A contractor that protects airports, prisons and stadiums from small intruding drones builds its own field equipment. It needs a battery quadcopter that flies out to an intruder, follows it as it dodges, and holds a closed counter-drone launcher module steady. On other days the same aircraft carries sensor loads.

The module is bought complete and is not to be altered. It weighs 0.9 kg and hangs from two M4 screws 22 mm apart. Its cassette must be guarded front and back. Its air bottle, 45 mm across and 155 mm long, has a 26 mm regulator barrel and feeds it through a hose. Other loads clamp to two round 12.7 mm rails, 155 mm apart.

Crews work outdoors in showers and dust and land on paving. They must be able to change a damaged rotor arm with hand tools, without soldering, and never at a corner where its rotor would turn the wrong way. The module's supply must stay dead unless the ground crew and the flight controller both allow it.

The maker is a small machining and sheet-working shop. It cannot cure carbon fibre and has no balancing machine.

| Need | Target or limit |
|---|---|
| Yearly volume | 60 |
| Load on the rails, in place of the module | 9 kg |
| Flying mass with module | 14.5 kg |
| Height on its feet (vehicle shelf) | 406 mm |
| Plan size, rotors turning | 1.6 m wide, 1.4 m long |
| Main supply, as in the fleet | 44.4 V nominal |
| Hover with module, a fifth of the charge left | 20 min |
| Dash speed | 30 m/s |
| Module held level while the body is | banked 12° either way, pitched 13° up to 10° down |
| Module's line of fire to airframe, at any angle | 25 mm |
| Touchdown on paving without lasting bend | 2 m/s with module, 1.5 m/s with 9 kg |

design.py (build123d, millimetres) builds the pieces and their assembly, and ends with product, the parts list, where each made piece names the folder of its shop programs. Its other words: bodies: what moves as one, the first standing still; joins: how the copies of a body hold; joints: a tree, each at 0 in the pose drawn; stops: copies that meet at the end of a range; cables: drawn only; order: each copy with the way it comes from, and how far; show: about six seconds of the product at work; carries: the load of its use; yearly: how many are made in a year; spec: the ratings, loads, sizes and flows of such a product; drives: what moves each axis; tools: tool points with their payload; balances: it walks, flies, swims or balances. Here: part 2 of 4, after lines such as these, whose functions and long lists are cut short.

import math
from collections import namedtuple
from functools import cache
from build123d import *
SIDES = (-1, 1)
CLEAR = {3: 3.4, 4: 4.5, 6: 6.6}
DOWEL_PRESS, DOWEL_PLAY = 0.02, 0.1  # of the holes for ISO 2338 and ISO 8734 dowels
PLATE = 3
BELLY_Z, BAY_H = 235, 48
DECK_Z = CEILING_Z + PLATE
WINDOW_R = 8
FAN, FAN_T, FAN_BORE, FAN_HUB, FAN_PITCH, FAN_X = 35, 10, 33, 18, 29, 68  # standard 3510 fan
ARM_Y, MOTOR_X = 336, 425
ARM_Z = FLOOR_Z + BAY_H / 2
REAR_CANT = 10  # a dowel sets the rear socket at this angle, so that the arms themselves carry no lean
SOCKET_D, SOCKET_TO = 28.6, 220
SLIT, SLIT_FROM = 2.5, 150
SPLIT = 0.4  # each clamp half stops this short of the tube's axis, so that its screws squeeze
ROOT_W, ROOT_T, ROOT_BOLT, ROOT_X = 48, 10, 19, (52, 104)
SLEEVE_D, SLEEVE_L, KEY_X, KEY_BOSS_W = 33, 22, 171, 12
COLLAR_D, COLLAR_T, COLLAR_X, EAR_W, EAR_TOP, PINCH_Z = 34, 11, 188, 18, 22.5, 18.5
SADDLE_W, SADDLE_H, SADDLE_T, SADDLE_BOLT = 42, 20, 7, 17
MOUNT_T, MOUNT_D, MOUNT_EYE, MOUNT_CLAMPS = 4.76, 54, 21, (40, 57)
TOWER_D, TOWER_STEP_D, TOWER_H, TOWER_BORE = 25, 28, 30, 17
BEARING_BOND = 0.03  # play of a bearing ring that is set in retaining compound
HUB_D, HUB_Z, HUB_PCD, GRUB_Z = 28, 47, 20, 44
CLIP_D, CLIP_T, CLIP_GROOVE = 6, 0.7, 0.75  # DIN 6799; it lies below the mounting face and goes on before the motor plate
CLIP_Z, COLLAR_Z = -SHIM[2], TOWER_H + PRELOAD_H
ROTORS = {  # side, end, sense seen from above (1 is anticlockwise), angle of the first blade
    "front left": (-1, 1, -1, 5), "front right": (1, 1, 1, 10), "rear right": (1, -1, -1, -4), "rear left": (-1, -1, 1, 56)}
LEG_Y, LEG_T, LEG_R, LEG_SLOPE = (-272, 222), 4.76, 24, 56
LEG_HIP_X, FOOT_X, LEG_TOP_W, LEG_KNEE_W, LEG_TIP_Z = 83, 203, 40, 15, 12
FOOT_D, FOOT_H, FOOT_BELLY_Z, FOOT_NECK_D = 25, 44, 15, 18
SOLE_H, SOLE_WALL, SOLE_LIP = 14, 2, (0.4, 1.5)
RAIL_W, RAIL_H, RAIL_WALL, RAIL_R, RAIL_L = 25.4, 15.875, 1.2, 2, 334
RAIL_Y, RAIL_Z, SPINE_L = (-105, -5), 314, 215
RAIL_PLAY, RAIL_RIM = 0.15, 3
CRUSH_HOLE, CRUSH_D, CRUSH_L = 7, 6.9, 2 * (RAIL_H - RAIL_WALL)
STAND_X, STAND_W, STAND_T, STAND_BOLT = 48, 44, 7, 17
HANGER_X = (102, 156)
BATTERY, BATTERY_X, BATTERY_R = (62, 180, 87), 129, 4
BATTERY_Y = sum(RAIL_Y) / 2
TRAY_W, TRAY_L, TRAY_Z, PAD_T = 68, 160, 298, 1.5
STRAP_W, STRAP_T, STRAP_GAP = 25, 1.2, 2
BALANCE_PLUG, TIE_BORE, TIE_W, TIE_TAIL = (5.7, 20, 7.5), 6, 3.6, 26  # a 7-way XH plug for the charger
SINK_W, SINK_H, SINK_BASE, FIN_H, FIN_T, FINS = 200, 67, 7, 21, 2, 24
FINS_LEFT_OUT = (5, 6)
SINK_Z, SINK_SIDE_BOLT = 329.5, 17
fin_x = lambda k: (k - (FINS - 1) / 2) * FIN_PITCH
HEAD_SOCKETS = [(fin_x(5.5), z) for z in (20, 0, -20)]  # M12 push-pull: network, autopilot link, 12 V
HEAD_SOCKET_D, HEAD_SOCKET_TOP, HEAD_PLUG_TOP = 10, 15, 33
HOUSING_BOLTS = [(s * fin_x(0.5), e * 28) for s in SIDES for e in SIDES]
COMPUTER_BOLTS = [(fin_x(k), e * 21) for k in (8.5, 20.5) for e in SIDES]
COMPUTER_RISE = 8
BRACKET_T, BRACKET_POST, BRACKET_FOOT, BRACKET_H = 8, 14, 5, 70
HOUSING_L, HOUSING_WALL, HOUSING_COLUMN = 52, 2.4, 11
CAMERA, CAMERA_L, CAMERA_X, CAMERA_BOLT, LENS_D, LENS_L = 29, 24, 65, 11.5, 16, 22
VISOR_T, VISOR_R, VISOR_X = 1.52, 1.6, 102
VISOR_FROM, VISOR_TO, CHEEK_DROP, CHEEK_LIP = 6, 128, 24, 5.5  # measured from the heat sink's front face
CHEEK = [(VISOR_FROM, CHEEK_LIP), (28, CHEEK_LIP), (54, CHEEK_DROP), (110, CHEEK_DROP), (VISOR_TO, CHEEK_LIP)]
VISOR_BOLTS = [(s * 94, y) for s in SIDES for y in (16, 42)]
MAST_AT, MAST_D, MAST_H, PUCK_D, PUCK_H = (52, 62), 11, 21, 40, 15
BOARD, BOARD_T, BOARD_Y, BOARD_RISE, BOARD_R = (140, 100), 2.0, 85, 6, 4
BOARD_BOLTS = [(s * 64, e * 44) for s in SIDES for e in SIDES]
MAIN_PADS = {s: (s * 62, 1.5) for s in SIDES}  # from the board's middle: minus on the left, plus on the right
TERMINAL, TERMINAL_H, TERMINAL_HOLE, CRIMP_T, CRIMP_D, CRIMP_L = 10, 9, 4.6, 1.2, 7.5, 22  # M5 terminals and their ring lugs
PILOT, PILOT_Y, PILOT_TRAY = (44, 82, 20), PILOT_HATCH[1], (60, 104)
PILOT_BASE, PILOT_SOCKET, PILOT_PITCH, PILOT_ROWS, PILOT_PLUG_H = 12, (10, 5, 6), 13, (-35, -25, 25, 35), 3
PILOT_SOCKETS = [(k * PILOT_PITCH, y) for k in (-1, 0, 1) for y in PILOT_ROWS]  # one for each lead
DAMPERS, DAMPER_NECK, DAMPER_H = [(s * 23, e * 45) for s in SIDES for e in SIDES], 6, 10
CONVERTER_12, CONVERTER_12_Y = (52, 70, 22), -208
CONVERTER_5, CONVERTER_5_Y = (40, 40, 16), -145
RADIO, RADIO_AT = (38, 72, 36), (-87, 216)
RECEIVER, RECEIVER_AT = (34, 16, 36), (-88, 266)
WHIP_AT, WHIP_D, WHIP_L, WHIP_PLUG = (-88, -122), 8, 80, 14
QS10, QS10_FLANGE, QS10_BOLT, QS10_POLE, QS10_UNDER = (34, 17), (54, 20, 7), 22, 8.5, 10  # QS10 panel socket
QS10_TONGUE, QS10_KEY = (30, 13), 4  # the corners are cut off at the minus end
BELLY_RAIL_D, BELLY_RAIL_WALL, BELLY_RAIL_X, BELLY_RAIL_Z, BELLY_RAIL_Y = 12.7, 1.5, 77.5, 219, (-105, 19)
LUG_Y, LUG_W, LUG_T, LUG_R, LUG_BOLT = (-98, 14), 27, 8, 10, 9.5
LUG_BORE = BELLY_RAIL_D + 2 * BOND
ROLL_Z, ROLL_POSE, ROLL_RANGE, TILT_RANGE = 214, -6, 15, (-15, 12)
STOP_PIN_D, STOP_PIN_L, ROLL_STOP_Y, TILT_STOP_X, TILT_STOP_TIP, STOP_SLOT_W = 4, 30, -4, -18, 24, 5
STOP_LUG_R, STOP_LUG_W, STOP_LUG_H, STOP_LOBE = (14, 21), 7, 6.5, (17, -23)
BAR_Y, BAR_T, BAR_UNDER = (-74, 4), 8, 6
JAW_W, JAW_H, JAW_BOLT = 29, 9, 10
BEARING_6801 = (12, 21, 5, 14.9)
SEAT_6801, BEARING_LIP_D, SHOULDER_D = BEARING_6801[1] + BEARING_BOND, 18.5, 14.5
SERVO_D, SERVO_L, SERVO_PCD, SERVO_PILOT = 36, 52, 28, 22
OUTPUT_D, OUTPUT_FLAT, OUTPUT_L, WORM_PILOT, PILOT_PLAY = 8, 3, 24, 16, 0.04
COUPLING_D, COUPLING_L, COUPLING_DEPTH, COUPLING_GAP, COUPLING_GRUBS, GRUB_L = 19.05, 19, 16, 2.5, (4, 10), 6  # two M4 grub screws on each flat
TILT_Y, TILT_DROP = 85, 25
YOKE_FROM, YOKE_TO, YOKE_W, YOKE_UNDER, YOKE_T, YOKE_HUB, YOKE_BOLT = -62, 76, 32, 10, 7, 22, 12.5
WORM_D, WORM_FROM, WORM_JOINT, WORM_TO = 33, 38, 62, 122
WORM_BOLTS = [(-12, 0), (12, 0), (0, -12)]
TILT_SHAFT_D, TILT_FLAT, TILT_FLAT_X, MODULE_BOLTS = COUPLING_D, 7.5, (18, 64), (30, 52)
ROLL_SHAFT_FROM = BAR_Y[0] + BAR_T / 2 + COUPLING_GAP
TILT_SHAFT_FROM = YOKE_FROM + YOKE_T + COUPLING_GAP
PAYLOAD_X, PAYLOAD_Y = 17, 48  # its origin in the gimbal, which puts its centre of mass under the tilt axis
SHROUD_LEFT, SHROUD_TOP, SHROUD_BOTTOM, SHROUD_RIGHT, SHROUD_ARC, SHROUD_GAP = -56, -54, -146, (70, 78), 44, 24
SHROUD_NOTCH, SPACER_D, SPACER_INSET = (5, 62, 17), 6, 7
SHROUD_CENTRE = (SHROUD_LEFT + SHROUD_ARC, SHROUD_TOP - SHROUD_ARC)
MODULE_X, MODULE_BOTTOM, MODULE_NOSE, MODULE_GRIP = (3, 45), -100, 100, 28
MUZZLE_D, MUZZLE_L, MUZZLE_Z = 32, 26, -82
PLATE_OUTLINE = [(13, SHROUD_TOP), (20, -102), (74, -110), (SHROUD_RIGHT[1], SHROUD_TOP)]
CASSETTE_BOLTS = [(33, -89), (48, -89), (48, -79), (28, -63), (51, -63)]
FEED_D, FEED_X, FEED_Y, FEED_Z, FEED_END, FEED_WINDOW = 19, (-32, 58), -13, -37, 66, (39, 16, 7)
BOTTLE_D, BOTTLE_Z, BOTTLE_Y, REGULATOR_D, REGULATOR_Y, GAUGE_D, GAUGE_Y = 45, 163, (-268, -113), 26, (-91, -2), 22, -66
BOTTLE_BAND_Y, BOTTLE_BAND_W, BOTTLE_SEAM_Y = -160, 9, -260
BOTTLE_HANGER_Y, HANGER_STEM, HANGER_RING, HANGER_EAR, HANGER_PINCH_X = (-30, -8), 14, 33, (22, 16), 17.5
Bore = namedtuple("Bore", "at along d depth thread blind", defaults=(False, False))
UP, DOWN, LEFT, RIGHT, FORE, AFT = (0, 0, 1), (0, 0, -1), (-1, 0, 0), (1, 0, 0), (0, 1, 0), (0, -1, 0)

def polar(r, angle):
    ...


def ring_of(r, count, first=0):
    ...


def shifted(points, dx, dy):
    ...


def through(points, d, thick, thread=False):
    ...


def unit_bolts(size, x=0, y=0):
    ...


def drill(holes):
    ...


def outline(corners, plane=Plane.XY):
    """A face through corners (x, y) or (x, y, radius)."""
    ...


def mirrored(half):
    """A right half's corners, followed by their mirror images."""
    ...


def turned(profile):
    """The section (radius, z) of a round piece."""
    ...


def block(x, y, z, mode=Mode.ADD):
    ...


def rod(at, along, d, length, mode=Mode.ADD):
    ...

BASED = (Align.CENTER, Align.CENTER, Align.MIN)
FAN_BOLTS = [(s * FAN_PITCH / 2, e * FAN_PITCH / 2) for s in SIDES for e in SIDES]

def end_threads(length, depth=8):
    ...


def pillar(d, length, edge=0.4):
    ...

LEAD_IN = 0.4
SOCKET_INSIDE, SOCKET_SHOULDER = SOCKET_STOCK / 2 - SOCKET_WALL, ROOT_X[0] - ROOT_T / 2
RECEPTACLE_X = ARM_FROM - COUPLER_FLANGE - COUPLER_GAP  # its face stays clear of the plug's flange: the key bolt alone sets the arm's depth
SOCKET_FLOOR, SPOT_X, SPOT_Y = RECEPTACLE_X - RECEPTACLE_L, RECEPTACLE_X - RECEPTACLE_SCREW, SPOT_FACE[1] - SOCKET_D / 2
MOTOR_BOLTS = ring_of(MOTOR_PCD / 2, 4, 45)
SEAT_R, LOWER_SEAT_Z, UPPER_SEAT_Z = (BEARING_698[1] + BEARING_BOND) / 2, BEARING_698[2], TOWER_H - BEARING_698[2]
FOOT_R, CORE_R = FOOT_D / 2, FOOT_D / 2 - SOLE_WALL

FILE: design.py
SOLE_NECK = [(CORE_R, FOOT_R), (CORE_R - SOLE_LIP[0], SOLE_H - SOLE_LIP[1] / 2), (CORE_R - SOLE_LIP[0], SOLE_H), (FOOT_R, SOLE_H)]  # where the sole snaps on


def make_foot():
    with BuildPart() as part:
        with BuildSketch(Plane.XZ):
            with BuildLine():
                RadiusArc((0, SOLE_WALL), SOLE_NECK[0], -CORE_R)
                Polyline(*SOLE_NECK, (FOOT_R, FOOT_BELLY_Z))
                TangentArc((FOOT_R, FOOT_BELLY_Z), (FOOT_NECK_D / 2, FOOT_H), tangent=(0, 1))
                Polyline((FOOT_NECK_D / 2, FOOT_H), (0, FOOT_H), (0, SOLE_WALL))
            make_face()
        revolve(axis=Axis.Z)
        block((-LEG_T / 2, LEG_T / 2), (-LEG_KNEE_W / 2, LEG_KNEE_W / 2), (LEG_TIP_Z, FOOT_H), Mode.SUBTRACT)
    return part.part


def make_foot_sole():  # built rim down, as it lies in its mould
    neck = [(r, SOLE_H - z) for r, z in SOLE_NECK + [(FOOT_R, FOOT_R)]]
    with BuildPart() as part:
        with BuildSketch(Plane.XZ):
            with BuildLine():
                RadiusArc((0, SOLE_H - SOLE_WALL), neck[0], CORE_R)
                Polyline(*neck)
                RadiusArc(neck[-1], (0, SOLE_H), -FOOT_R)
                Line((0, SOLE_H), (0, SOLE_H - SOLE_WALL))
            make_face()
        revolve(axis=Axis.Z)
    return part.part


# ---------------------------------------------------------------- top rails and batteries

def rail_holes(stations):
    return [Bore((x, 0, s * RAIL_H / 2), (0, 0, -s), d, 2 * RAIL_WALL) for x in stations for s, d in zip(SIDES, (CLEAR[4], CRUSH_HOLE))]


CROSS_RAIL_HOLES = rail_holes([0])
TOP_RAIL_HOLES = rail_holes([y - RAIL_Y[0] + (RAIL_W - SPINE_L) / 2 for y in RAIL_Y])


def rail(length, holes):
    with BuildPart() as part:
        with BuildSketch(Plane.YZ):
            RectangleRounded(RAIL_W, RAIL_H, RAIL_R)
            RectangleRounded(RAIL_W - 2 * RAIL_WALL, RAIL_H - 2 * RAIL_WALL, RAIL_R - RAIL_WALL, mode=Mode.SUBTRACT)
        extrude(amount=length / 2, both=True)
        drill(holes)
    return part.part


def make_cross_rail():
    return rail(RAIL_L, CROSS_RAIL_HOLES)


def make_top_rail():
    return rail(SPINE_L, TOP_RAIL_HOLES)


CRUSH_HOLES = through([(0, 0)], CLEAR[4], CRUSH_L)


def make_crush_sleeve():  # it stands inside both tubes and takes their bolt's squeeze
    with BuildPart() as part:
        revolve(turned(pillar(CRUSH_D, CRUSH_L, 0.3)), Axis.Z)
        drill(CRUSH_HOLES)
    return part.part


STAND_DROP, HANGER_DROP = RAIL_Z - DECK_Z, RAIL_Z - TRAY_Z - PLATE
STAND_HOLES, HANGER_HOLES = ([Bore((s * STAND_BOLT, -drop, STAND_T / 2), FORE, 3, 8, True, True) for s in SIDES] for drop in (STAND_DROP, HANGER_DROP))


def rail_frame(drop, notch):
    with BuildSketch() as plan:
        add(outline(mirrored(notch + [(STAND_W / 2, -drop), (STAND_W / 2, 12 - drop, 5), (RAIL_W / 2 + RAIL_RIM, RAIL_H / 2 + RAIL_RIM, 2)])))
        RectangleRounded(RAIL_W + RAIL_PLAY, RAIL_H + RAIL_PLAY, RAIL_R, mode=Mode.SUBTRACT)
    return plan.sketch


def make_rail_stand():
    with BuildPart() as part:
        extrude(rail_frame(STAND_DROP, []), STAND_T)
        with BuildSketch(), Locations((0, -(STAND_DROP + RAIL_H / 2) / 2)):
            SlotOverall(RAIL_W - 2, 10)
        extrude(amount=STAND_T, mode=Mode.SUBTRACT)
        drill(STAND_HOLES)
    return part.part


def make_battery_hanger():
    edge = STRAP_W / 2 + 1.5
    with BuildPart() as part:
        extrude(rail_frame(HANGER_DROP, [(edge, STRAP_GAP - HANGER_DROP, 1.7), (edge, -HANGER_DROP)]), STAND_T)
        drill(HANGER_HOLES)
    return part.part


TRAY_BOLTS = [(x - BATTERY_X, y - BATTERY_Y + k * STAND_BOLT) for x in HANGER_X for y in RAIL_Y for k in SIDES]
COUNTERSINK = 6.8  # ISO 10642 M3


def make_battery_tray():
    with BuildPart() as part:
        with BuildSketch():
            RectangleRounded(TRAY_W, TRAY_L, 5)
            with GridLocations(BATTERY[0] + 10, RAIL_Y[1] - RAIL_Y[0], 2, 2):
                RectangleRounded(10, STRAP_W + 4, 2, mode=Mode.SUBTRACT)
            RectangleRounded(38, 56, WINDOW_R, mode=Mode.SUBTRACT)
        extrude(amount=PLATE)
        with Locations(*[Plane((x, y, 0), z_dir=DOWN) for x, y in TRAY_BOLTS]):
            CounterSinkHole(CLEAR[3] / 2, COUNTERSINK / 2, PLATE, 90)
    return part.part


def make_battery_pad():
    with BuildPart() as part:
        with BuildSketch():
            RectangleRounded(BATTERY[0] - 0.4, TRAY_L, 5)
        extrude(amount=-PAD_T)
    return part.part


def make_battery():
    with BuildPart() as part:
        Box(*BATTERY, align=(Align.CENTER, Align.CENTER, Align.MAX))
        fillet(part.edges(), BATTERY_R)
    return part.part


def make_battery_strap():
    w, h = BATTERY[0] / 2, BATTERY[2] + PAD_T
    with BuildPart() as part:
        extrude(outline(mirrored([(w + STRAP_T, -h - STRAP_T, BATTERY_R + STRAP_T), (w + STRAP_T, PLATE + STRAP_T, STRAP_T)]), Plane.XZ), STRAP_W / 2, both=True)
        extrude(outline(mirrored([(w, -h, BATTERY_R), (w, PLATE)]), Plane.XZ), STRAP_W / 2, both=True, mode=Mode.SUBTRACT)
    return part.part


# ---------------------------------------------------------------- sensor head; heat sink, housing and computer have Z pointing aft

SINK_HOLES = through(HOUSING_BOLTS, CLEAR[3], SINK_BASE) + through(COMPUTER_BOLTS, 3, SINK_BASE, True) + through(HEAD_SOCKETS, 12, SINK_BASE, True)
SINK_SIDE_HOLES = [Bore((s * SINK_W / 2, e * SINK_SIDE_BOLT, SINK_BASE / 2), (-s, 0, 0), 3, 9, True, True) for s in SIDES for e in SIDES]
FIN_STATIONS = [fin_x(k) for k in range(FINS) if k not in FINS_LEFT_OUT]


def make_heat_sink():
    with BuildPart() as part:
        Box(SINK_W, SINK_H, SINK_BASE, align=BASED)
        with Locations(*[(x, 0, SINK_BASE) for x in FIN_STATIONS]):
            Box(FIN_T, SINK_H, FIN_H, align=BASED)
        drill(SINK_HOLES + SINK_SIDE_HOLES)
    return part.part


BRACKET_BOLTS = [(0, SINK_Z - DECK_Z + e * SINK_SIDE_BOLT) for e in SIDES]
BRACKET_HOLES = through(BRACKET_BOLTS, CLEAR[3], BRACKET_T)
BRACKET_FOOT_HOLES = [Bore((s * ROOT_BOLT, BRACKET_FOOT, BRACKET_T / 2), AFT, CLEAR[4], BRACKET_FOOT) for s in SIDES]


def make_head_bracket():
    with BuildPart() as part:
        extrude(outline(mirrored([(ROOT_W / 2, 0), (ROOT_W / 2, BRACKET_FOOT, 1), (BRACKET_POST / 2, BRACKET_FOOT, 6), (BRACKET_POST / 2, BRACKET_H, 4)])), BRACKET_T)
        drill(BRACKET_HOLES + BRACKET_FOOT_HOLES)
    return part.part


CAMERA_BOLTS = [(s * CAMERA_BOLT, e * CAMERA_BOLT) for s in SIDES for e in SIDES]
INSERT_D, INSERT_L = 4, 5


def make_sensor_housing():
    with BuildPart() as part:
        with BuildSketch():
            RectangleRounded(SINK_W, SINK_H, 1.5)
        extrude(amount=-HOUSING_L)
        with BuildSketch():
            Rectangle(SINK_W - 2 * HOUSING_WALL, SINK_H - 2 * HOUSING_WALL)
            with GridLocations(SINK_W - HOUSING_COLUMN, SINK_H - HOUSING_COLUMN, 2, 2):
                RectangleRounded(HOUSING_COLUMN, HOUSING_COLUMN, 3, mode=Mode.SUBTRACT)
        extrude(amount=HOUSING_WALL - HOUSING_L, mode=Mode.SUBTRACT)
        for s in SIDES:
            drill([Bore((s * CAMERA_X, 0, -HOUSING_L), UP, LENS_D + 0.6, HOUSING_WALL)])
            drill([Bore((x, y, -HOUSING_L), UP, CLEAR[3], HOUSING_WALL) for x, y in shifted(CAMERA_BOLTS, s * CAMERA_X, 0)])
        drill([Bore((x, y, 0), DOWN, INSERT_D, INSERT_L + 2) for x, y in HOUSING_BOLTS])
        drill([Bore((x, SINK_H / 2, -y), AFT, INSERT_D, INSERT_L + 2) for x, y in VISOR_BOLTS])
    return part.part


VISOR_HOLES = VISOR_BOLTS + [MAST_AT]


def make_visor():
    crown = VISOR_R + VISOR_T
    section = [(VISOR_X + VISOR_T, VISOR_T, crown), (VISOR_X + VISOR_T, -CHEEK_DROP), (VISOR_X, -CHEEK_DROP), (VISOR_X, 0, VISOR_R)]
    side = [(VISOR_FROM, VISOR_T)] + [(y, -drop) for y, drop in CHEEK] + [(VISOR_TO, VISOR_T)]
    with BuildPart() as part:
        extrude(outline(mirrored(section), Plane.XZ), VISOR_TO, FORE)
        extrude(outline(side, Plane.YZ), SINK_W, both=True, mode=Mode.INTERSECT)
        drill(through(VISOR_HOLES, CLEAR[3], VISOR_T))
    return part.part


def make_antenna_post():
    with BuildPart() as part:
        revolve(turned(pillar(MAST_D, MAST_H)), Axis.Z)
        drill(through([(0, 0)], CLEAR[3], MAST_H))
    return part.part


def make_antenna_puck():
    r = PUCK_D / 2
    with BuildPart() as part:
        revolve(turned([(0, 0), (r - 8, 0), (r, 4, 1.5), (r, 10, 3), (r - 9, PUCK_H, 10), (0, PUCK_H)]), Axis.Z)
        drill([Bore((0, 0, 0), UP, 3, 9)])
    return part.part


def make_computer():
    left, right = COMPUTER_BOLTS[0][0], COMPUTER_BOLTS[-1][0]
    under = -COMPUTER_RISE - 1.6
    with BuildPart() as part:
        block((left - 5, right + 5), (-26, 26), (under, -COMPUTER_RISE))
        block((left + 16, right - 16), (-22, 22), (-COMPUTER_RISE, 0))  # the module and its heat spreader
        for x, y in COMPUTER_BOLTS:
            rod((x, y, 0), DOWN, 6, COMPUTER_RISE)
        block((left - 5, left + 15), (-8, 8), (under - 13, under))  # network and power sockets
        block((left + 30, left + 60), (-12, 12), (under - 4, under))
        drill([Bore((x, y, 0), DOWN, CLEAR[3], -under) for x, y in COMPUTER_BOLTS])
    return part.part


def make_camera():
    with BuildPart() as part:
        with BuildSketch():
            RectangleRounded(CAMERA, CAMERA, 2)
        extrude(amount=CAMERA_L)
        rod((0, 0, 0), DOWN, LENS_D, LENS_L)
        rod((0, 0, -LENS_L), UP, LENS_D - 3, 1.5, Mode.SUBTRACT)
        drill([Bore((x, y, 0), UP, 3, 7) for x, y in CAMERA_BOLTS])
    return part.part


# ---------------------------------------------------------------- electronics

def make_power_board():
    with BuildPart() as part:
        with BuildSketch():
            RectangleRounded(*BOARD, BOARD_R)
        extrude(amount=BOARD_T)
        drill(through(BOARD_BOLTS, 3.2, BOARD_T) + through(MAIN_PADS.values(), TERMINAL_HOLE, BOARD_T))
    return part.part


def make_board_spacer():
    with BuildPart() as part:
        Cylinder(3, BOARD_RISE, align=BASED)
        drill(through([(0, 0)], 3.2, BOARD_RISE))
    return part.part


PILOT_TRAY_HOLES = through(DAMPERS, DAMPER_NECK, PLATE)


def make_autopilot_tray():
    with BuildPart() as part:
        with BuildSketch():
            RectangleRounded(*PILOT_TRAY, 7)
            RectangleRounded(26, 50, WINDOW_R, mode=Mode.SUBTRACT)
        extrude(amount=PLATE)
        drill(PILOT_TRAY_HOLES)
    return part.part


def make_damper():
    neck, mid = DAMPER_NECK / 2, DAMPER_H / 2
    half = [(1.8, mid + PLATE + 1.5), (neck, mid + PLATE + 1.5), (neck + 0.7, mid + PLATE), (neck, mid + PLATE), (neck, mid), (4.5, mid), (6.5, 2, 2)]
    with BuildPart() as part:
        revolve(turned(half + [(c[0], -c[1], *c[2:]) for c in reversed(half)]), Axis.Z)
    return part.part


def cased_unit(size, ribs=0, screwed=True):
    with BuildPart() as part:
        Box(*size, align=BASED)
        fillet(part.edges().filter_by(Axis.Z), 2.5)
        if ribs:
            with Locations((0, 0, size[2])), GridLocations((size[0] - 6) / ribs, 0, ribs, 1):
                Box(3, size[1], 8, mode=Mode.SUBTRACT)
        if screwed:
            drill([Bore((x, y, 0), UP, 3, 7) for x, y in unit_bolts(size)])
    return part.part


def keyed(length, width, key):
    """A plug's section, with both corners cut off at its +X end."""
    half = [(-length / 2, width / 2), (length / 2 - key, width / 2), (length / 2, width / 2 - key)]
    return outline(half + [(x, -y) for x, y in reversed(half)])


def make_autopilot():
    with BuildPart() as part:
        Box(PILOT[0], PILOT[1], PILOT_BASE, align=BASED)
        Box(38, 38, PILOT[2], align=BASED)
        fillet(part.edges().filter_by(Axis.Z), 2.5)
        with BuildSketch(Plane.XY.offset(PILOT_BASE)), Locations(*PILOT_SOCKETS):
            add(keyed(*PILOT_SOCKET[:2], 1.5))
        extrude(amount=-PILOT_SOCKET[2], mode=Mode.SUBTRACT)
    return part.part


def make_signal_plug():
    length, width, depth = PILOT_SOCKET
    with BuildPart() as part:
        Box(length + 1, width + 1, PILOT_PLUG_H, align=BASED)
        extrude(keyed(length + 0.04, width, 1.5), depth - 0.5, DOWN)
    return part.part


def make_power_terminal():
    with BuildPart() as part:
        Box(TERMINAL, TERMINAL, TERMINAL_H, align=BASED)
        rod((0, 0, 0), DOWN, TERMINAL_HOLE - 0.2, BOARD_T + 1)
        drill([Bore((0, 0, TERMINAL_H), DOWN, 5, TERMINAL_H - 0.5)])
    return part.part


def make_ring_lug():  # its barrel points aft
    with BuildPart() as part:
        with BuildSketch():
            Circle(TERMINAL / 2)
            Rectangle(CRIMP_D - 1, CRIMP_L / 2, align=(Align.CENTER, Align.MAX))
            Circle(5.3 / 2, mode=Mode.SUBTRACT)
        extrude(amount=CRIMP_T)
        rod((0, -CRIMP_L, CRIMP_D / 2 - 0.5), FORE, CRIMP_D, CRIMP_L / 2 + 2)
    return part.part


def make_converter_12():
    return cased_unit(CONVERTER_12, 8)


def make_converter_5():
    return cased_unit(CONVERTER_5, 6)


def make_data_radio():
    return cased_unit(RADIO, 5)


def make_receiver():
    return cased_unit(RECEIVER, screwed=False)


def make_whip_antenna():
    with BuildPart() as part:
        revolve(turned([(0, WHIP_PLUG), (2.3, WHIP_PLUG), (2.3, 9), (3, 9), (3, 0), (WHIP_D / 2 + 1, 0), (WHIP_D / 2 + 1, -18), (WHIP_D / 2, -22), (WHIP_D / 2 - 0.5, -WHIP_L, 2), (0, -WHIP_L)]), Axis.Z)
    return part.part


def make_power_socket():  # its flange lies under the hatch
    with BuildPart() as part:
        with BuildSketch():
            RectangleRounded(*QS10_FLANGE[:2], 3)
        extrude(amount=-QS10_FLANGE[2])
        with BuildSketch(Plane.XY.offset(-QS10_UNDER)):
            RectangleRounded(*QS10, 3)
        extrude(amount=QS10_UNDER + PLATE + 3)
        extrude(Pos(0, 0, -7) * keyed(*QS10_TONGUE, QS10_KEY), 20, UP, mode=Mode.SUBTRACT)
        drill([Bore((s * QS10_BOLT, 0, 0), DOWN, 3, QS10_FLANGE[2]) for s in SIDES])
    return part.part


def make_battery_plug():
    with BuildPart() as part:
        with BuildSketch():
            RectangleRounded(*QS10, 3)
        extrude(amount=14)
        extrude(keyed(QS10_TONGUE[0] + 0.04, QS10_TONGUE[1], QS10_KEY), 12.5, DOWN)
    return part.part


def make_main_plug():
    with BuildPart() as part:
        add(make_battery_plug())
        with BuildSketch(Plane.XZ), Locations((0, 16)):
            RectangleRounded(QS10[0] - 2, 20, 6)
            RectangleRounded(QS10[0] - 10, 12, 3, mode=Mode.SUBTRACT)
        extrude(amount=2.5, both=True)
    return part.part


def make_balance_plug():
    with BuildPart() as part:
        Box(*BALANCE_PLUG, align=BASED)
        with Locations((0, 0, BALANCE_PLUG[2])), GridLocations(0, 2.5, 1, 7):
            Box(1.2, 1.2, 6, mode=Mode.SUBTRACT)
    return part.part


def make_cable_tie():
    with BuildPart() as part:
        with BuildSketch():
            Circle(TIE_BORE / 2 + 1)
            with Locations((TIE_BORE / 2 + 2, 0)):
                Rectangle(4.5, 4.5)
            Rectangle(TIE_TAIL, 1, align=(Align.MIN, Align.CENTER))
            Circle(TIE_BORE / 2, mode=Mode.SUBTRACT)
        extrude(amount=TIE_W / 2, both=True)
    return part.part


def make_arming_button():  # its shoulder lies under the deck
    with BuildPart() as part:
        block((-5, 5), (-4, 4), (-12, 0))
        rod((0, 0, 0), UP, 6, 8)
        rod((0, 0, 0), UP, 4, 12)
    return part.part


def make_safety_switch():  # its lever is pulled before it can be moved
    with BuildPart() as part:
        block((-6, 6), (-4, 4), (-12, 0))
        rod((0, 0, 0), UP, 6, 8)
        rod((0, 0, 0), UP, 3, 16)
        rod((0, 0, 11), UP, 4.5, 7)
    return part.part


def make_fan_frame():
    with BuildPart() as part:
        with BuildSketch():
            RectangleRounded(FAN, FAN, 3)
            Circle(FAN_BORE / 2, mode=Mode.SUBTRACT)
        extrude(amount=FAN_T)
        with BuildSketch(Plane.XY.offset(FAN_T)):
            with PolarLocations((FAN_BORE + FAN_HUB) / 4, 4, 55):
                Rectangle((FAN_BORE - FAN_HUB) / 2 + 1.5, 1.5)
            Circle(FAN_HUB / 2 + 0.8)
            Circle(FAN_HUB / 2, mode=Mode.SUBTRACT)
        extrude(amount=-1.5)
        drill(through(FAN_BOLTS, CLEAR[3], FAN_T))
    return part.part


def make_fan_motor():
    with BuildPart() as part:
        rod((0, 0, FAN_T), DOWN, FAN_HUB, 1.5)
        rod((0, 0, FAN_T), DOWN, FAN_HUB - 4, FAN_T - 2)
    return part.part


def make_fan_impeller():
    with BuildPart() as part:
        with Locations((0, 0, 4.3)), PolarLocations(12, 7):
            Box(7.2, 7.5, 0.7, rotation=(45, 0, 0))
        rod((0, 0, 0.8), UP, FAN_HUB + 0.6, 7.5)
        rod((0, 0, 1.9), UP, FAN_HUB - 3.9, 7, Mode.SUBTRACT)
    return part.part


# ---------------------------------------------------------------- payload rails and gimbal

LUG_H = BELLY_Z - BELLY_RAIL_Z
LUG_HOLES = [Bore((s * LUG_BOLT, LUG_H, LUG_T / 2), AFT, 3, 6, True, True) for s in SIDES]


def make_rail_lug():
    with BuildPart() as part:
        extrude(outline(mirrored([(LUG_R - 1, -LUG_R, 7), (LUG_W / 2, 5, 8), (LUG_W / 2, LUG_H)])), LUG_T)
        drill(through([(0, 0)], LUG_BORE, LUG_T) + LUG_HOLES)
    return part.part


def make_payload_rail():
    with BuildPart() as part:
        with BuildSketch():
            Circle(BELLY_RAIL_D / 2)
            Circle(BELLY_RAIL_D / 2 - BELLY_RAIL_WALL, mode=Mode.SUBTRACT)
        extrude(amount=BELLY_RAIL_Y[1] - BELLY_RAIL_Y[0])
    return part.part


BAR_SEAT = BELLY_RAIL_Z - ROLL_Z
JAW_BOLTS = [s * BELLY_RAIL_X + k * JAW_BOLT for s in SIDES for k in SIDES]
BAR_HOLES = [Bore((x, BAR_SEAT - SPLIT, BAR_T / 2), AFT, CLEAR[3], BAR_SEAT - SPLIT + BAR_UNDER) for x in JAW_BOLTS]
JAW_HOLES = [Bore((s * JAW_BOLT, SPLIT, BAR_T / 2), FORE, 3, JAW_H - SPLIT, True) for s in SIDES]
SERVO_BOLTS = ring_of(SERVO_PCD / 2, 4, 45)


def cradle_plan(hub):
    with BuildSketch() as plan:
        add(outline(mirrored([(BELLY_RAIL_X + JAW_W / 2, -BAR_UNDER, 1), (BELLY_RAIL_X + JAW_W / 2, BAR_SEAT - SPLIT)])))
        add(hub)
        fillet([v for v in plan.vertices() if abs(v.X) < BELLY_RAIL_X / 2 and min(abs(v.Y + BAR_UNDER), abs(v.Y - BAR_SEAT + SPLIT)) < 0.01], 8)
        with Locations(*[(s * BELLY_RAIL_X, BAR_SEAT) for s in SIDES]):
            Circle(BELLY_RAIL_D / 2, mode=Mode.SUBTRACT)
    return plan.sketch


def bearing_seat(thick):
    return [Bore((0, 0, thick), DOWN, BEARING_LIP_D, thick), Bore((0, 0, thick), DOWN, SEAT_6801, BEARING_6801[2])]


MOTOR_BAR_HOLES = through(SERVO_BOLTS, CLEAR[3], BAR_T)


def make_motor_bar():
    hub = Circle(SERVO_D / 2)
    with BuildPart() as part:
        extrude(cradle_plan(hub), BAR_T)
        drill(through([(0, 0)], SERVO_PILOT + PILOT_PLAY, BAR_T) + MOTOR_BAR_HOLES + BAR_HOLES)
    return part.part

def make_bearing_bar():  # the roll shaft's stop pin swings between its two lugs
    half, foot = STOP_LOBE
    hub = Circle(15) + outline(mirrored([(half, foot, 5), (half, 0)]))
    lugs = [Rot(0, 0, s * ROLL_RANGE) * Pos(s * (STOP_PIN_D + STOP_LUG_W) / 2, -sum(STOP_LUG_R) / 2) for s in SIDES]
    with BuildPart() as part:
        extrude(cradle_plan(hub), BAR_T)
        with BuildSketch(Plane.XY.offset(BAR_T)), Locations(*lugs):
            RectangleRounded(STOP_LUG_W, STOP_LUG_R[1] - STOP_LUG_R[0], 1)
        extrude(amount=STOP_LUG_H)
        drill(bearing_seat(BAR_T) + BAR_HOLES)
    return part.part


def make_rail_jaw():
    with BuildPart() as part:
        extrude(outline(mirrored([(JAW_W / 2, SPLIT), (JAW_W / 2, JAW_H, 2)])), BAR_T)
        drill(through([(0, 0)], BELLY_RAIL_D, BAR_T) + JAW_HOLES)
    return part.part


BOTTLE_DROP = BELLY_RAIL_Z - BOTTLE_Z
BOTTLE_HANGER_BORE = REGULATOR_D + 0.04
BOTTLE_HANGER_HOLES = ([Bore((JAW_H, e * JAW_BOLT, BAR_T / 2), LEFT, CLEAR[3], JAW_H - SPLIT) for e in SIDES]
                       + [Bore((HANGER_PINCH_X, e * HANGER_EAR[1] / 2 - BOTTLE_DROP, BAR_T / 2), (0, -e, 0), d, (HANGER_EAR[1] - SLIT) / 2, e > 0)
                          for e, d in zip(SIDES, (CLEAR[3], 3))])


def make_bottle_hanger():  # a rail jaw clamps it to the rail, and its slit eye grips the regulator
    reach, ears = HANGER_EAR
    with BuildPart() as part:
        with BuildSketch():
            add(outline([(SPLIT, JAW_W / 2), (JAW_H, JAW_W / 2, 2), (JAW_H, -BOTTLE_DROP), (JAW_H - HANGER_STEM, -BOTTLE_DROP),
                         (JAW_H - HANGER_STEM, -JAW_W / 2 - 10, 5), (SPLIT, -JAW_W / 2 - 1, 5)]))
            Circle(BELLY_RAIL_D / 2, mode=Mode.SUBTRACT)
            with Locations((0, -BOTTLE_DROP)):
                Circle(HANGER_RING / 2)
                Rectangle(reach, ears, align=(Align.MIN, Align.CENTER))
                Circle(BOTTLE_HANGER_BORE / 2, mode=Mode.SUBTRACT)
                Rectangle(reach, SLIT, align=(Align.MIN, Align.CENTER), mode=Mode.SUBTRACT)
        extrude(amount=BAR_T)
        drill(BOTTLE_HANGER_HOLES)
    return part.part


def coupling_end(z):
    return [(COUPLING_D / 2 - LEAD_IN, z), (COUPLING_D / 2, z + LEAD_IN)]


def coupling_grubs(z):
    return [Bore((COUPLING_D / 2, 0, z + at), LEFT, 4, COUPLING_D / 2 - OUTPUT_FLAT + 1, True) for at in COUPLING_GRUBS]


JOURNAL_R = (BEARING_6801[0] - BEARING_BOND) / 2
ROLL_SHOULDER, ROLL_SHAFT_TO = BAR_Y[1] - BAR_T / 2, TILT_Y + YOKE_W / 2
ROLL_SHAFT_REAR = coupling_end(ROLL_SHAFT_FROM)
ROLL_SHAFT_FRONT = [(JOURNAL_R - LEAD_IN, ROLL_SHAFT_TO), (JOURNAL_R, ROLL_SHAFT_TO - LEAD_IN), (JOURNAL_R, ROLL_SHOULDER), (SHOULDER_D / 2, ROLL_SHOULDER),
                    (SHOULDER_D / 2, ROLL_SHAFT_FROM + COUPLING_L + 3), (COUPLING_D / 2, ROLL_SHAFT_FROM + COUPLING_L)]
ROLL_GRUBS = coupling_grubs(ROLL_SHAFT_FROM)
ROLL_DOWELS = [Bore((r, 0, z), LEFT, STOP_PIN_D - DOWEL_PRESS, 2 * r) for r, z in ((JOURNAL_R, TILT_Y), (SHOULDER_D / 2, ROLL_STOP_Y))]  # yoke, stop
ROLL_SHAFT_HOLES = ROLL_GRUBS + ROLL_DOWELS


def make_roll_shaft():
    with BuildPart() as part:
        revolve(turned([(0, ROLL_SHAFT_FROM)] + ROLL_SHAFT_REAR + ROLL_SHAFT_FRONT[::-1] + [(0, ROLL_SHAFT_TO)]), Axis.Z)
        drill([Bore((0, 0, ROLL_SHAFT_FROM), UP, OUTPUT_D, COUPLING_DEPTH)] + ROLL_SHAFT_HOLES)
    return part.part


TILT_SHOULDER = YOKE_TO - YOKE_T
TILT_SHAFT_LEFT = coupling_end(TILT_SHAFT_FROM)
TILT_SHAFT_RIGHT = [(JOURNAL_R - LEAD_IN, YOKE_TO), (JOURNAL_R, YOKE_TO - LEAD_IN), (JOURNAL_R, TILT_SHOULDER), (SHOULDER_D / 2, TILT_SHOULDER),
                    (SHOULDER_D / 2, TILT_SHOULDER - 2), (TILT_SHAFT_D / 2, TILT_SHOULDER - 2)]
TILT_GRUBS = coupling_grubs(TILT_SHAFT_FROM)
TILT_DOWEL = [Bore((-TILT_SHAFT_D / 2, 0, TILT_STOP_X), RIGHT, STOP_PIN_D - DOWEL_PRESS, TILT_SHAFT_D)]
TILT_SHAFT_HOLES = TILT_GRUBS + TILT_DOWEL + [Bore((TILT_FLAT, 0, z), LEFT, 4, 2 * TILT_FLAT, True) for z in MODULE_BOLTS]


def make_tilt_shaft():
    with BuildPart() as part:
        revolve(turned([(0, TILT_SHAFT_FROM)] + TILT_SHAFT_LEFT + TILT_SHAFT_RIGHT[::-1] + [(0, YOKE_TO)]), Axis.Z)
        for s in SIDES:
            block(sorted((s * TILT_FLAT, s * TILT_SHAFT_D)), (-TILT_SHAFT_D, TILT_SHAFT_D), TILT_FLAT_X, Mode.SUBTRACT)
        drill([Bore((0, 0, TILT_SHAFT_FROM), UP, OUTPUT_D, COUPLING_DEPTH)] + TILT_SHAFT_HOLES)
    return part.part


YOKE_TOP = YOKE_T - YOKE_UNDER
YOKE_BOLTS = [(x, e * YOKE_BOLT) for x in (YOKE_FROM + YOKE_T / 2, YOKE_TO - YOKE_T / 2) for e in SIDES]
YOKE_HOLES = [Bore((x, y, YOKE_TOP), DOWN, CLEAR[3], YOKE_T) for x, y in YOKE_BOLTS]
YOKE_KEY = [Bore((0, 0, YOKE_UNDER), DOWN, STOP_PIN_D - DOWEL_PRESS, 2 * YOKE_UNDER)]
YOKE_BORE = [Bore((0, -YOKE_W / 2, 0), FORE, BEARING_6801[0], YOKE_W)]
YOKE_SLOTS = [(YOKE_FROM + 11, TILT_STOP_X - 7), (YOKE_HUB / 2 + 4, YOKE_TO - 11)]
STOP_SLOT = sorted(-(TILT_DROP + YOKE_TOP) * math.tan(a) - math.copysign(STOP_PIN_D / 2, a) / math.cos(a) for a in map(math.radians, TILT_RANGE))  # its ends stop the tilt shaft's pin


def make_yoke_beam():
    with BuildPart() as part:
        with BuildSketch(Plane.XY.offset(-YOKE_UNDER)):
            with Locations(((YOKE_FROM + YOKE_TO) / 2, 0)):
                RectangleRounded(YOKE_TO - YOKE_FROM, YOKE_W, 1)
            for start, end in YOKE_SLOTS:
                with Locations(((start + end) / 2, 0)):
                    SlotOverall(end - start, 16, mode=Mode.SUBTRACT)
            with Locations((TILT_STOP_X, sum(STOP_SLOT) / 2)):
                SlotOverall(STOP_SLOT[1] - STOP_SLOT[0], STOP_SLOT_W, rotation=90, mode=Mode.SUBTRACT)
        extrude(amount=YOKE_T)
        Box(YOKE_HUB, YOKE_W, 2 * YOKE_UNDER)
        drill(YOKE_BORE + YOKE_HOLES + YOKE_KEY)
    return part.part


CHEEK_H = TILT_DROP - YOKE_UNDER
YOKE_ARM_HOLES = [Bore((s * YOKE_BOLT, CHEEK_H, YOKE_T / 2), AFT, 3, 6, True, True) for s in SIDES]
MOTOR_ARM_HOLES = through(WORM_BOLTS, CLEAR[3], YOKE_T)


def yoke_arm_plan():
    with BuildSketch() as plan:
        Circle(YOKE_W / 2)
        split(bisect_by=Plane.XZ)
        Rectangle(YOKE_W, CHEEK_H, align=(Align.CENTER, Align.MIN))
    return plan.sketch


def make_motor_arm():
    with BuildPart() as part:
        extrude(yoke_arm_plan(), YOKE_T)
        drill(through([(0, 0)], WORM_PILOT + PILOT_PLAY, YOKE_T) + MOTOR_ARM_HOLES + YOKE_ARM_HOLES)
    return part.part


def make_bearing_arm():
    with BuildPart() as part:
        extrude(yoke_arm_plan(), YOKE_T)
        drill(bearing_seat(YOKE_T) + YOKE_ARM_HOLES)
    return part.part


def make_roll_servo():
    with BuildPart() as part:
        r = SERVO_D / 2
        revolve(turned([(OUTPUT_D / 2 + 0.02, 2), (SERVO_PILOT / 2, 2), (SERVO_PILOT / 2, 0), (r, 0), (r, -24), (r - 1, -24), (r - 1, -SERVO_L, 2),
                        (0, -SERVO_L), (0, -8), (OUTPUT_D / 2 + 0.02, -8)]), Axis.Z)
        drill([Bore((x, y, 0), DOWN, 3, 6) for x, y in SERVO_BOLTS])
    return part.part


def make_servo_output():
    with BuildPart() as part:
        rod((0, 0, -8), UP, OUTPUT_D, OUTPUT_L + 8)
        block((OUTPUT_FLAT, OUTPUT_D), (-OUTPUT_D, OUTPUT_D), (9, OUTPUT_L), Mode.SUBTRACT)
    return part.part


WORM_AXIS_Z = -WORM_D / 2 - 0.5


def make_tilt_gear_head():  # its output points along Z and its motor along -X
    with BuildPart() as part:
        rod((WORM_JOINT - TILT_Y, 0, WORM_AXIS_Z), RIGHT, WORM_D, WORM_TO - WORM_JOINT)
        fillet(part.edges().filter_by(GeomType.CIRCLE).sort_by(Axis.X)[-1], 10)
        rod((0, 0, 0), DOWN, YOKE_W - 1, -WORM_AXIS_Z)
        rod((0, 0, 0), UP, WORM_PILOT, 2)
        drill([Bore((x, y, 0), DOWN, 3, 7) for x, y in WORM_BOLTS] + [Bore((0, 0, 2), DOWN, OUTPUT_D + 0.04, 10)])
    return part.part


def make_tilt_motor():
    with BuildPart() as part:
        rod((WORM_FROM - TILT_Y, 0, WORM_AXIS_Z), RIGHT, WORM_D, WORM_JOINT - WORM_FROM)
        chamfer(part.edges().filter_by(GeomType.CIRCLE).sort_by(Axis.X)[0], 2)
    return part.part


# ---------------------------------------------------------------- payload; the shroud's plates lie in XY with Z pointing aft

SPACERS = (shifted([polar(SHROUD_ARC - SPACER_INSET, a) for a in (105, 140, 175)], *SHROUD_CENTRE)
           + [(SHROUD_LEFT + SPACER_INSET, -126), (62, -136), (66, -117)])
SHROUD_HOLES = through(SPACERS, CLEAR[3], PLATE)
CASSETTE_HOLES = through(CASSETTE_BOLTS, CLEAR[3], PLATE)
BRACKET_PLATE_HOLES = CASSETTE_HOLES + through([(66, -101)], 5, PLATE)


def shroud_plan():
    return outline([(SHROUD_LEFT, SHROUD_BOTTOM, 18), (SHROUD_RIGHT[0], SHROUD_BOTTOM, 14), (SHROUD_RIGHT[1], SHROUD_TOP, 3), (SHROUD_LEFT, SHROUD_TOP, SHROUD_ARC)])


def make_rear_shroud():
    with BuildPart() as part:
        extrude(shroud_plan(), PLATE)
        with BuildSketch(), Locations((SHROUD_NOTCH[0], SHROUD_BOTTOM)):
            RectangleRounded(SHROUD_NOTCH[1], 2 * SHROUD_NOTCH[2], 10)
        extrude(amount=PLATE, mode=Mode.SUBTRACT)
        drill(SHROUD_HOLES + CASSETTE_HOLES)
    return part.part


def make_front_shroud():
    with BuildPart() as part:
        extrude(shroud_plan(), PLATE)
        with BuildSketch(), Locations((sum(MODULE_X) / 2, SHROUD_TOP)):
            RectangleRounded(MODULE_X[1] - MODULE_X[0] + 2, 2 * (SHROUD_TOP - MODULE_BOTTOM + 1), 4)
        extrude(amount=PLATE, mode=Mode.SUBTRACT)
        drill(SHROUD_HOLES)
    return part.part


def make_payload_bracket():
    with BuildPart() as part:
        extrude(outline([(*c, 4) for c in PLATE_OUTLINE]), PLATE)
        drill(BRACKET_PLATE_HOLES)
    return part.part


def make_shroud_spacer():
    with BuildPart() as part:
        revolve(turned(pillar(SPACER_D, SHROUD_GAP, 0.3)), Axis.Z)
        drill(end_threads(SHROUD_GAP, 7))
    return part.part


MODULE_TOP = -TILT_DROP - TILT_FLAT
MODULE_BACK = PLATE + SHROUD_GAP
MODULE_HOLES = [(x - PAYLOAD_X, TILT_Y - PAYLOAD_Y) for x in MODULE_BOLTS]
HOSE_PORT = (MODULE_X[1], 70, -66)


def make_launcher_body():
    left, right = MODULE_X
    with BuildPart() as part:
        block(MODULE_X, (MODULE_BACK, MODULE_NOSE), (MODULE_BOTTOM, MODULE_TOP))
        fillet(part.edges().filter_by(Axis.Y), 4)
        rod(((left + right) / 2, MODULE_NOSE, MUZZLE_Z), FORE, MUZZLE_D, MUZZLE_L)
        rod(((left + right) / 2, MODULE_NOSE + MUZZLE_L, MUZZLE_Z), AFT, MUZZLE_D - 5, 10, Mode.SUBTRACT)
        block((right - 18, right - 4), (-2, MODULE_BACK), (SHROUD_TOP + 4, MODULE_TOP - 1))
        block((FEED_X[1], FEED_END), (FEED_Y - 9, 2), (FEED_Z - 10, FEED_Z + 10))
        block((right - 18, FEED_END), (-2, 2), (FEED_Z - 10, MODULE_TOP - 1))
        rod(HOSE_PORT, RIGHT, 10, 6)
        drill([Bore((x, y, MODULE_TOP), DOWN, CLEAR[4], MODULE_GRIP) for x, y in MODULE_HOLES])
        drill([Bore((x, y, MODULE_BOTTOM), UP, 9, MODULE_TOP - MODULE_GRIP - MODULE_BOTTOM) for x, y in MODULE_HOLES])
    return part.part


def make_launcher_cassette():
    left, right, top, bottom = SHROUD_LEFT + 12, SHROUD_RIGHT[0] - 12, SHROUD_TOP - 12, SHROUD_BOTTOM + 1
    with BuildPart() as part:
        extrude(outline([(left, bottom, 10), (right, bottom, 6), (right, SHROUD_TOP - 2), (5, SHROUD_TOP - 2), (-4, top), (left, top, SHROUD_ARC - 12)], Plane.XZ.offset(-PLATE)), -SHROUD_GAP)
        rod((right, PLATE + SHROUD_GAP / 2, -127), RIGHT, 6, 26)
        block((right + 22, right + 26), (PLATE + 9, PLATE + 15), (-143, -122))  # its latch handle
        drill([Bore((x, PLATE, z), FORE, 3, 8) for x, z in CASSETTE_BOLTS])
    return part.part


def make_launcher_drive():
    r, (start, end) = FEED_D / 2, FEED_X
    with BuildPart() as part:
        revolve(outline([(start, 0), (start, r - 1, 3), (start + 18, r - 1), (start + 18, r + 1), (start + 30, r + 1), (start + 30, r), (start + 54, r),
                         (start + 54, r - 0.7), (end, r - 0.7), (end, 0)]), Axis.X)
        with BuildSketch(Plane.XZ.offset(r - 2.5)), Locations((FEED_WINDOW[0], 0)):
            RectangleRounded(*FEED_WINDOW[1:], 1.5)
        extrude(amount=r, mode=Mode.SUBTRACT)
    return part.part


def make_launcher_bottle():
    r, (rear, neck) = BOTTLE_D / 2, BOTTLE_Y
    with BuildPart() as part:
        revolve(outline([(0, rear), (r, rear, 5), (r, neck - 24, 20), (11, neck - 8, 5), (11, neck), (0, neck)]), Axis.Y)
        rod((0, BOTTLE_BAND_Y, 0), FORE, BOTTLE_D + 1, BOTTLE_BAND_W)
        revolve(outline(shifted([(-0.6, 0), (1, 0), (1, 1.2), (-0.6, 1.2)], r, BOTTLE_SEAM_Y)), Axis.Y, mode=Mode.SUBTRACT)
    return part.part


def make_launcher_regulator():
    with BuildPart() as part:
        rod((0, BOTTLE_Y[1], 0), FORE, REGULATOR_D - 8, REGULATOR_Y[0] - BOTTLE_Y[1])
        rod((0, REGULATOR_Y[0], 0), FORE, REGULATOR_D, REGULATOR_Y[1] - REGULATOR_Y[0])
        chamfer(part.edges().filter_by(GeomType.CIRCLE).sort_by(Axis.Y)[-1], 1)
        rod((-2, GAUGE_Y, 0), DOWN, 9, 24)
        rod((-2, GAUGE_Y - 8, -30), FORE, GAUGE_D, 16)
        rod((-2, GAUGE_Y - 8, -30), FORE, GAUGE_D - 3, 1, Mode.SUBTRACT)
        rod((0, GAUGE_Y, -38), DOWN, 10, 12)
    return part.part


# ---------------------------------------------------------------- standard parts

HEADS = {("ISO4762", 3): (5.5, 3, 2.5), ("ISO4762", 4): (7, 4, 3), ("ISO7380", 3): (5.7, 1.65, 2), ("ISO7380", 4): (7.6, 2.2, 2.5), ("ISO7380", 5): (9.5, 2.75, 3),
         ("ISO10642", 3): (6.72, 1.86, 2), ("ISO4026", 3): (3, 0, 1.5), ("ISO4026", 4): (4, 0, 2)}  # head across, head high, key


@cache
def make_screw(standard, d, length):
    across, high, key = HEADS[standard, d]
    r, head = d / 2, across / 2
    crown = {"ISO4762": [(r, 0), (head, 0), (head, 0.9 * high), (0.9 * head, high)], "ISO4026": [(r, 0)], "ISO10642": [(r, -high), (head, 0)],
             "ISO7380": [(r, 0), (head, 0), (head, 0.15 * high), (0.9 * head, 0.4 * high), (0.48 * head, high)]}[standard]
    top = crown[-1][1]
    with BuildPart() as part:
        revolve(turned([(0, -length), (0.77 * r, -length), (r, 0.12 * d - length)] + crown + [(0, top)]), Axis.Z)
        with BuildSketch(Plane.XY.offset(top)):
            RegularPolygon(key / 2, 6, major_radius=False)
        extrude(amount=-0.35 * d, mode=Mode.SUBTRACT)
    return part.part


def make_nut(d, flats, high, collar=0):
    with BuildPart() as part:
        with BuildSketch():
            RegularPolygon(flats / 2, 6, major_radius=False)
        extrude(amount=high)
        if collar:
            rod((0, 0, high), UP, 0.92 * flats, collar)
        drill(through([(0, 0)], d, high + collar))
    return part.part


def make_bush(bore, outside, length, start=0):
    with BuildPart() as part:
        rod((0, 0, start), UP, outside, length)
        rod((0, 0, start), UP, bore, length, Mode.SUBTRACT)
    return part.part


def make_inner_ring(size):
    return make_bush(size[0], size[3], size[2])


def make_outer_ring(size):
    return make_bush(size[3] + 0.1, size[1], size[2])


def make_e_clip():
    with BuildPart() as part:
        add(make_bush(CLIP_D, 12, CLIP_T))
        block((0, 6), (-2.6, 2.6), (0, CLIP_T), Mode.SUBTRACT)
    return part.part


def make_dowel(d, length):
    with BuildPart() as part:
        revolve(turned(pillar(d, length, 0.3)), Axis.Z)
    return part.part


def make_head_socket():  # it is tightened from the heat sink's flat front, where a spanner has room
    with BuildPart() as part:
        with BuildSketch():
            RegularPolygon(7.5, 6, major_radius=False)
        extrude(amount=-3.5)
        rod((0, 0, 0), UP, 12, SINK_BASE + 1)
        rod((0, 0, 0), UP, HEAD_SOCKET_D, HEAD_SOCKET_TOP)
    return part.part


def make_head_plug():
    mouth, bore = SINK_BASE + 1, HEAD_SOCKET_D / 2 - 0.02
    with BuildPart() as part:
        revolve(turned([(bore, mouth), (7.5, mouth), (7.5, HEAD_PLUG_TOP - 11), (8.2, HEAD_PLUG_TOP - 10), (8.2, HEAD_PLUG_TOP - 5), (4, HEAD_PLUG_TOP),
                        (0, HEAD_PLUG_TOP), (0, HEAD_SOCKET_TOP + 0.5), (bore, HEAD_SOCKET_TOP + 0.5)]), Axis.Z)
    return part.part


# ---------------------------------------------------------------- where each copy stands, in the order of assembly

PLACES, BODIES, JOINS, JOINTS, STOPS, DRIVES, ORDER = {}, {"frame": []}, [], [], [], [], []


def facing(point, z, x=None):
    return Plane(point, x_dir=x, z_dir=z).location


def spot(frame, *point):
    return [round(v, 3) for v in (frame * Pos(*point)).position]


def heading(frame, way=UP):
    return [round(v, 6) for v in (frame * Pos(*way)).position - frame.position]


def copies(piece, places, body="frame"):
    names = []
    for place in places if isinstance(places, list) else [places]:
        PLACES.setdefault(piece, []).append(place)
        names.append(f"{piece}-{len(PLACES[piece])}")
    BODIES.setdefault(body, []).extend(names)
    return names


def put(steps, names, way, travel=70):
    steps.append({"put": names, "from": list(way), "travel": travel})


def fit(steps, piece, places, way=None, body="frame", travel=70):
    """Adds copies as one step. They come from way, or else from their own +Z."""
    names = copies(piece, places, body)
    put(steps, names, way or heading(PLACES[piece][-1]), travel)
    return names if isinstance(places, list) else names[0]


def fasten(steps, piece, frame, points, z, side=1, body="frame"):
    """Screws or nuts on the face z of a frame, standing to that side of it."""
    return fit(steps, piece, [frame * facing((x, y, z), (0, 0, side)) for x, y in points], body=body, travel=int(piece.partition("x")[2] or 8) + 4)


def fit_bearing(steps, size, place, way, outer_body, inner_body):
    rings = copies(f"Bearing {size} outer ring", place, outer_body) + copies(f"Bearing {size} inner ring", place, inner_body)
    put(steps, rings, way, 30)
    return rings


def fit_group(steps, name, parts, way, travel=100):
    steps.append({"group": name, "steps": parts})
    put(steps, ["@" + name], way, travel)


def join(how, first, *others):
    JOINS.extend([first, other, how] for other in others)


def driven(name, on, frame, by, rating, axis=None, **limits):
    JOINTS.append({"name": name, "type": "hinge", "on": on, "moves": name, "at": spot(frame, 0, 0, 0), "axis": axis or heading(frame), **limits})
    DRIVES.append({"joint": name, "by": by, **rating})


WORLD = Location()
# 170 rpm/V: 63 N of thrust at 34 A and 4450 rpm; 103 N at 55 A and the governed 5700 rpm. Hover takes 39 N a rotor, and 56 N with the rated 9 kg
ROTOR_RATING = {"rated": 1.85, "peak": 3.05, "speed": 34200}
FAN_RATING = {"rated": 0.001, "peak": 0.002, "speed": 48000}
SERVO_RATING = {"rated": 4, "peak": 6}


def cant(end):
    return -REAR_CANT * (end < 0)


def arm_axis(end):
    return Pos(0, end * ARM_Y, ARM_Z) * Rot(cant(end), 0, 0)


def motor_face(side, end):
    return arm_axis(end) * Pos(side * MOTOR_X, 0, SADDLE_H + MOUNT_T)


def coupler_place(name, x):
    """The flat lies up or down by the rotor's sense, so that an arm enters only a corner where its rotor turns the right way."""
    side, end, sense, _ = ROTORS[name]
    return arm_axis(end) * facing((side * x, 0, 0), (side, 0, 0), (0, side * sense, 0))


def round_arm(side, end, x, thick, turn=0):
    """The place of a clamp whose middle lies x along an arm."""
    return arm_axis(end) * Pos(side * x, 0, 0) * Rot(turn, 0, 0) * Plane.YZ.location * Pos(0, 0, -thick / 2)


def build_motor(name):
    side, end, sense, angle = ROTORS[name]
    rotor, steps, bell_steps = name + " rotor", [], []
    fixed, turning = motor_face(side, end) * Rot(0, 0, 180 * (side < 0)), motor_face(side, end) * Rot(0, 0, angle)
    up, down = heading(fixed), heading(fixed, DOWN)
    base = fit(steps, "Motor base", fixed)
    lower = fit_bearing(steps, 698, fixed, down, "frame", rotor)
    upper = fit_bearing(steps, 698, fixed * Pos(0, 0, UPPER_SEAT_Z), up, "frame", rotor)
    stator = copies("Stator core", fixed) + copies("Stator winding", fixed)
    put(steps, stator, up)
    bell = fit(bell_steps, "Motor bell", turning, body=rotor)
    shaft = fit(bell_steps, "Motor shaft", turning, down, rotor)
    fit(bell_steps, "Grub screw M3x10", turning * facing((HUB_D / 2, 0, GRUB_Z), RIGHT), body=rotor, travel=30)
    flux = fit(bell_steps, "Flux ring", turning, down, rotor)
    magnets = fit(bell_steps, "Magnet ring", turning, down, rotor)
    fit(steps, "Preload spring", turning * Pos(0, 0, TOWER_H), body=rotor)
    fit_group(steps, name + " bell", bell_steps, up)
    fit(steps, "Shim", turning * Pos(0, 0, CLIP_Z), down, rotor)
    fit(steps, "E-clip", turning * Pos(0, 0, CLIP_Z - CLIP_T), heading(turning, LEFT), rotor, 40)
    fit(steps, "Motor plate", fixed * Pos(0, 0, -MOUNT_T), down)
    fasten(steps, "Cap screw M4x10", fixed, MOTOR_BOLTS, -MOUNT_T, -1)
    join("press", shaft, bell)
    join("glue", shaft, lower[1], upper[1])
    join("glue", base, stator[0], lower[0], upper[0])
    join("glue", flux, bell, magnets)
    driven(rotor, "frame", fixed, [stator[0], magnets], ROTOR_RATING)
    return steps


def fit_socket(end):
    """A socket with its clamps, sleeves, collars and receptacles, screwed to the lower plate. Its window faces the bay."""
    steps, axis = [], arm_axis(end)
    socket = fit(steps, "Arm socket", axis * Rot(0, 0, 180 * (end < 0)))
    for name, (side, *_) in [item for item in ROTORS.items() if item[1][1] == end]:
        out = (side, 0, 0)
        for x in ROOT_X:
            clamp = fit(steps, "Root clamp", round_arm(side, end, x, ROOT_T, -cant(end)), out, travel=SOCKET_TO)
            join("press", clamp, fit(steps, "Dowel 4x12", axis * facing((side * x, 0, -end * SOCKET_INSIDE), (0, 0, -end)), travel=20))
            join("glue", socket, clamp)
        fit(steps, "Key sleeve", round_arm(side, end, KEY_X, SLEEVE_L), out)
        join("clamp", socket, fit(steps, "Pinch collar", round_arm(side, end, COLLAR_X, COLLAR_T), out))
        fit(steps, "Arm receptacle", coupler_place(name, RECEPTACLE_X), travel=110)
        fit(steps, "Button screw M3x6", axis * facing((side * SPOT_X, end * SPOT_Y, 0), (0, -end, 0)), travel=20)
    fit_group(ORDER, ("front" if end > 0 else "rear") + " socket", steps, UP)
    return socket
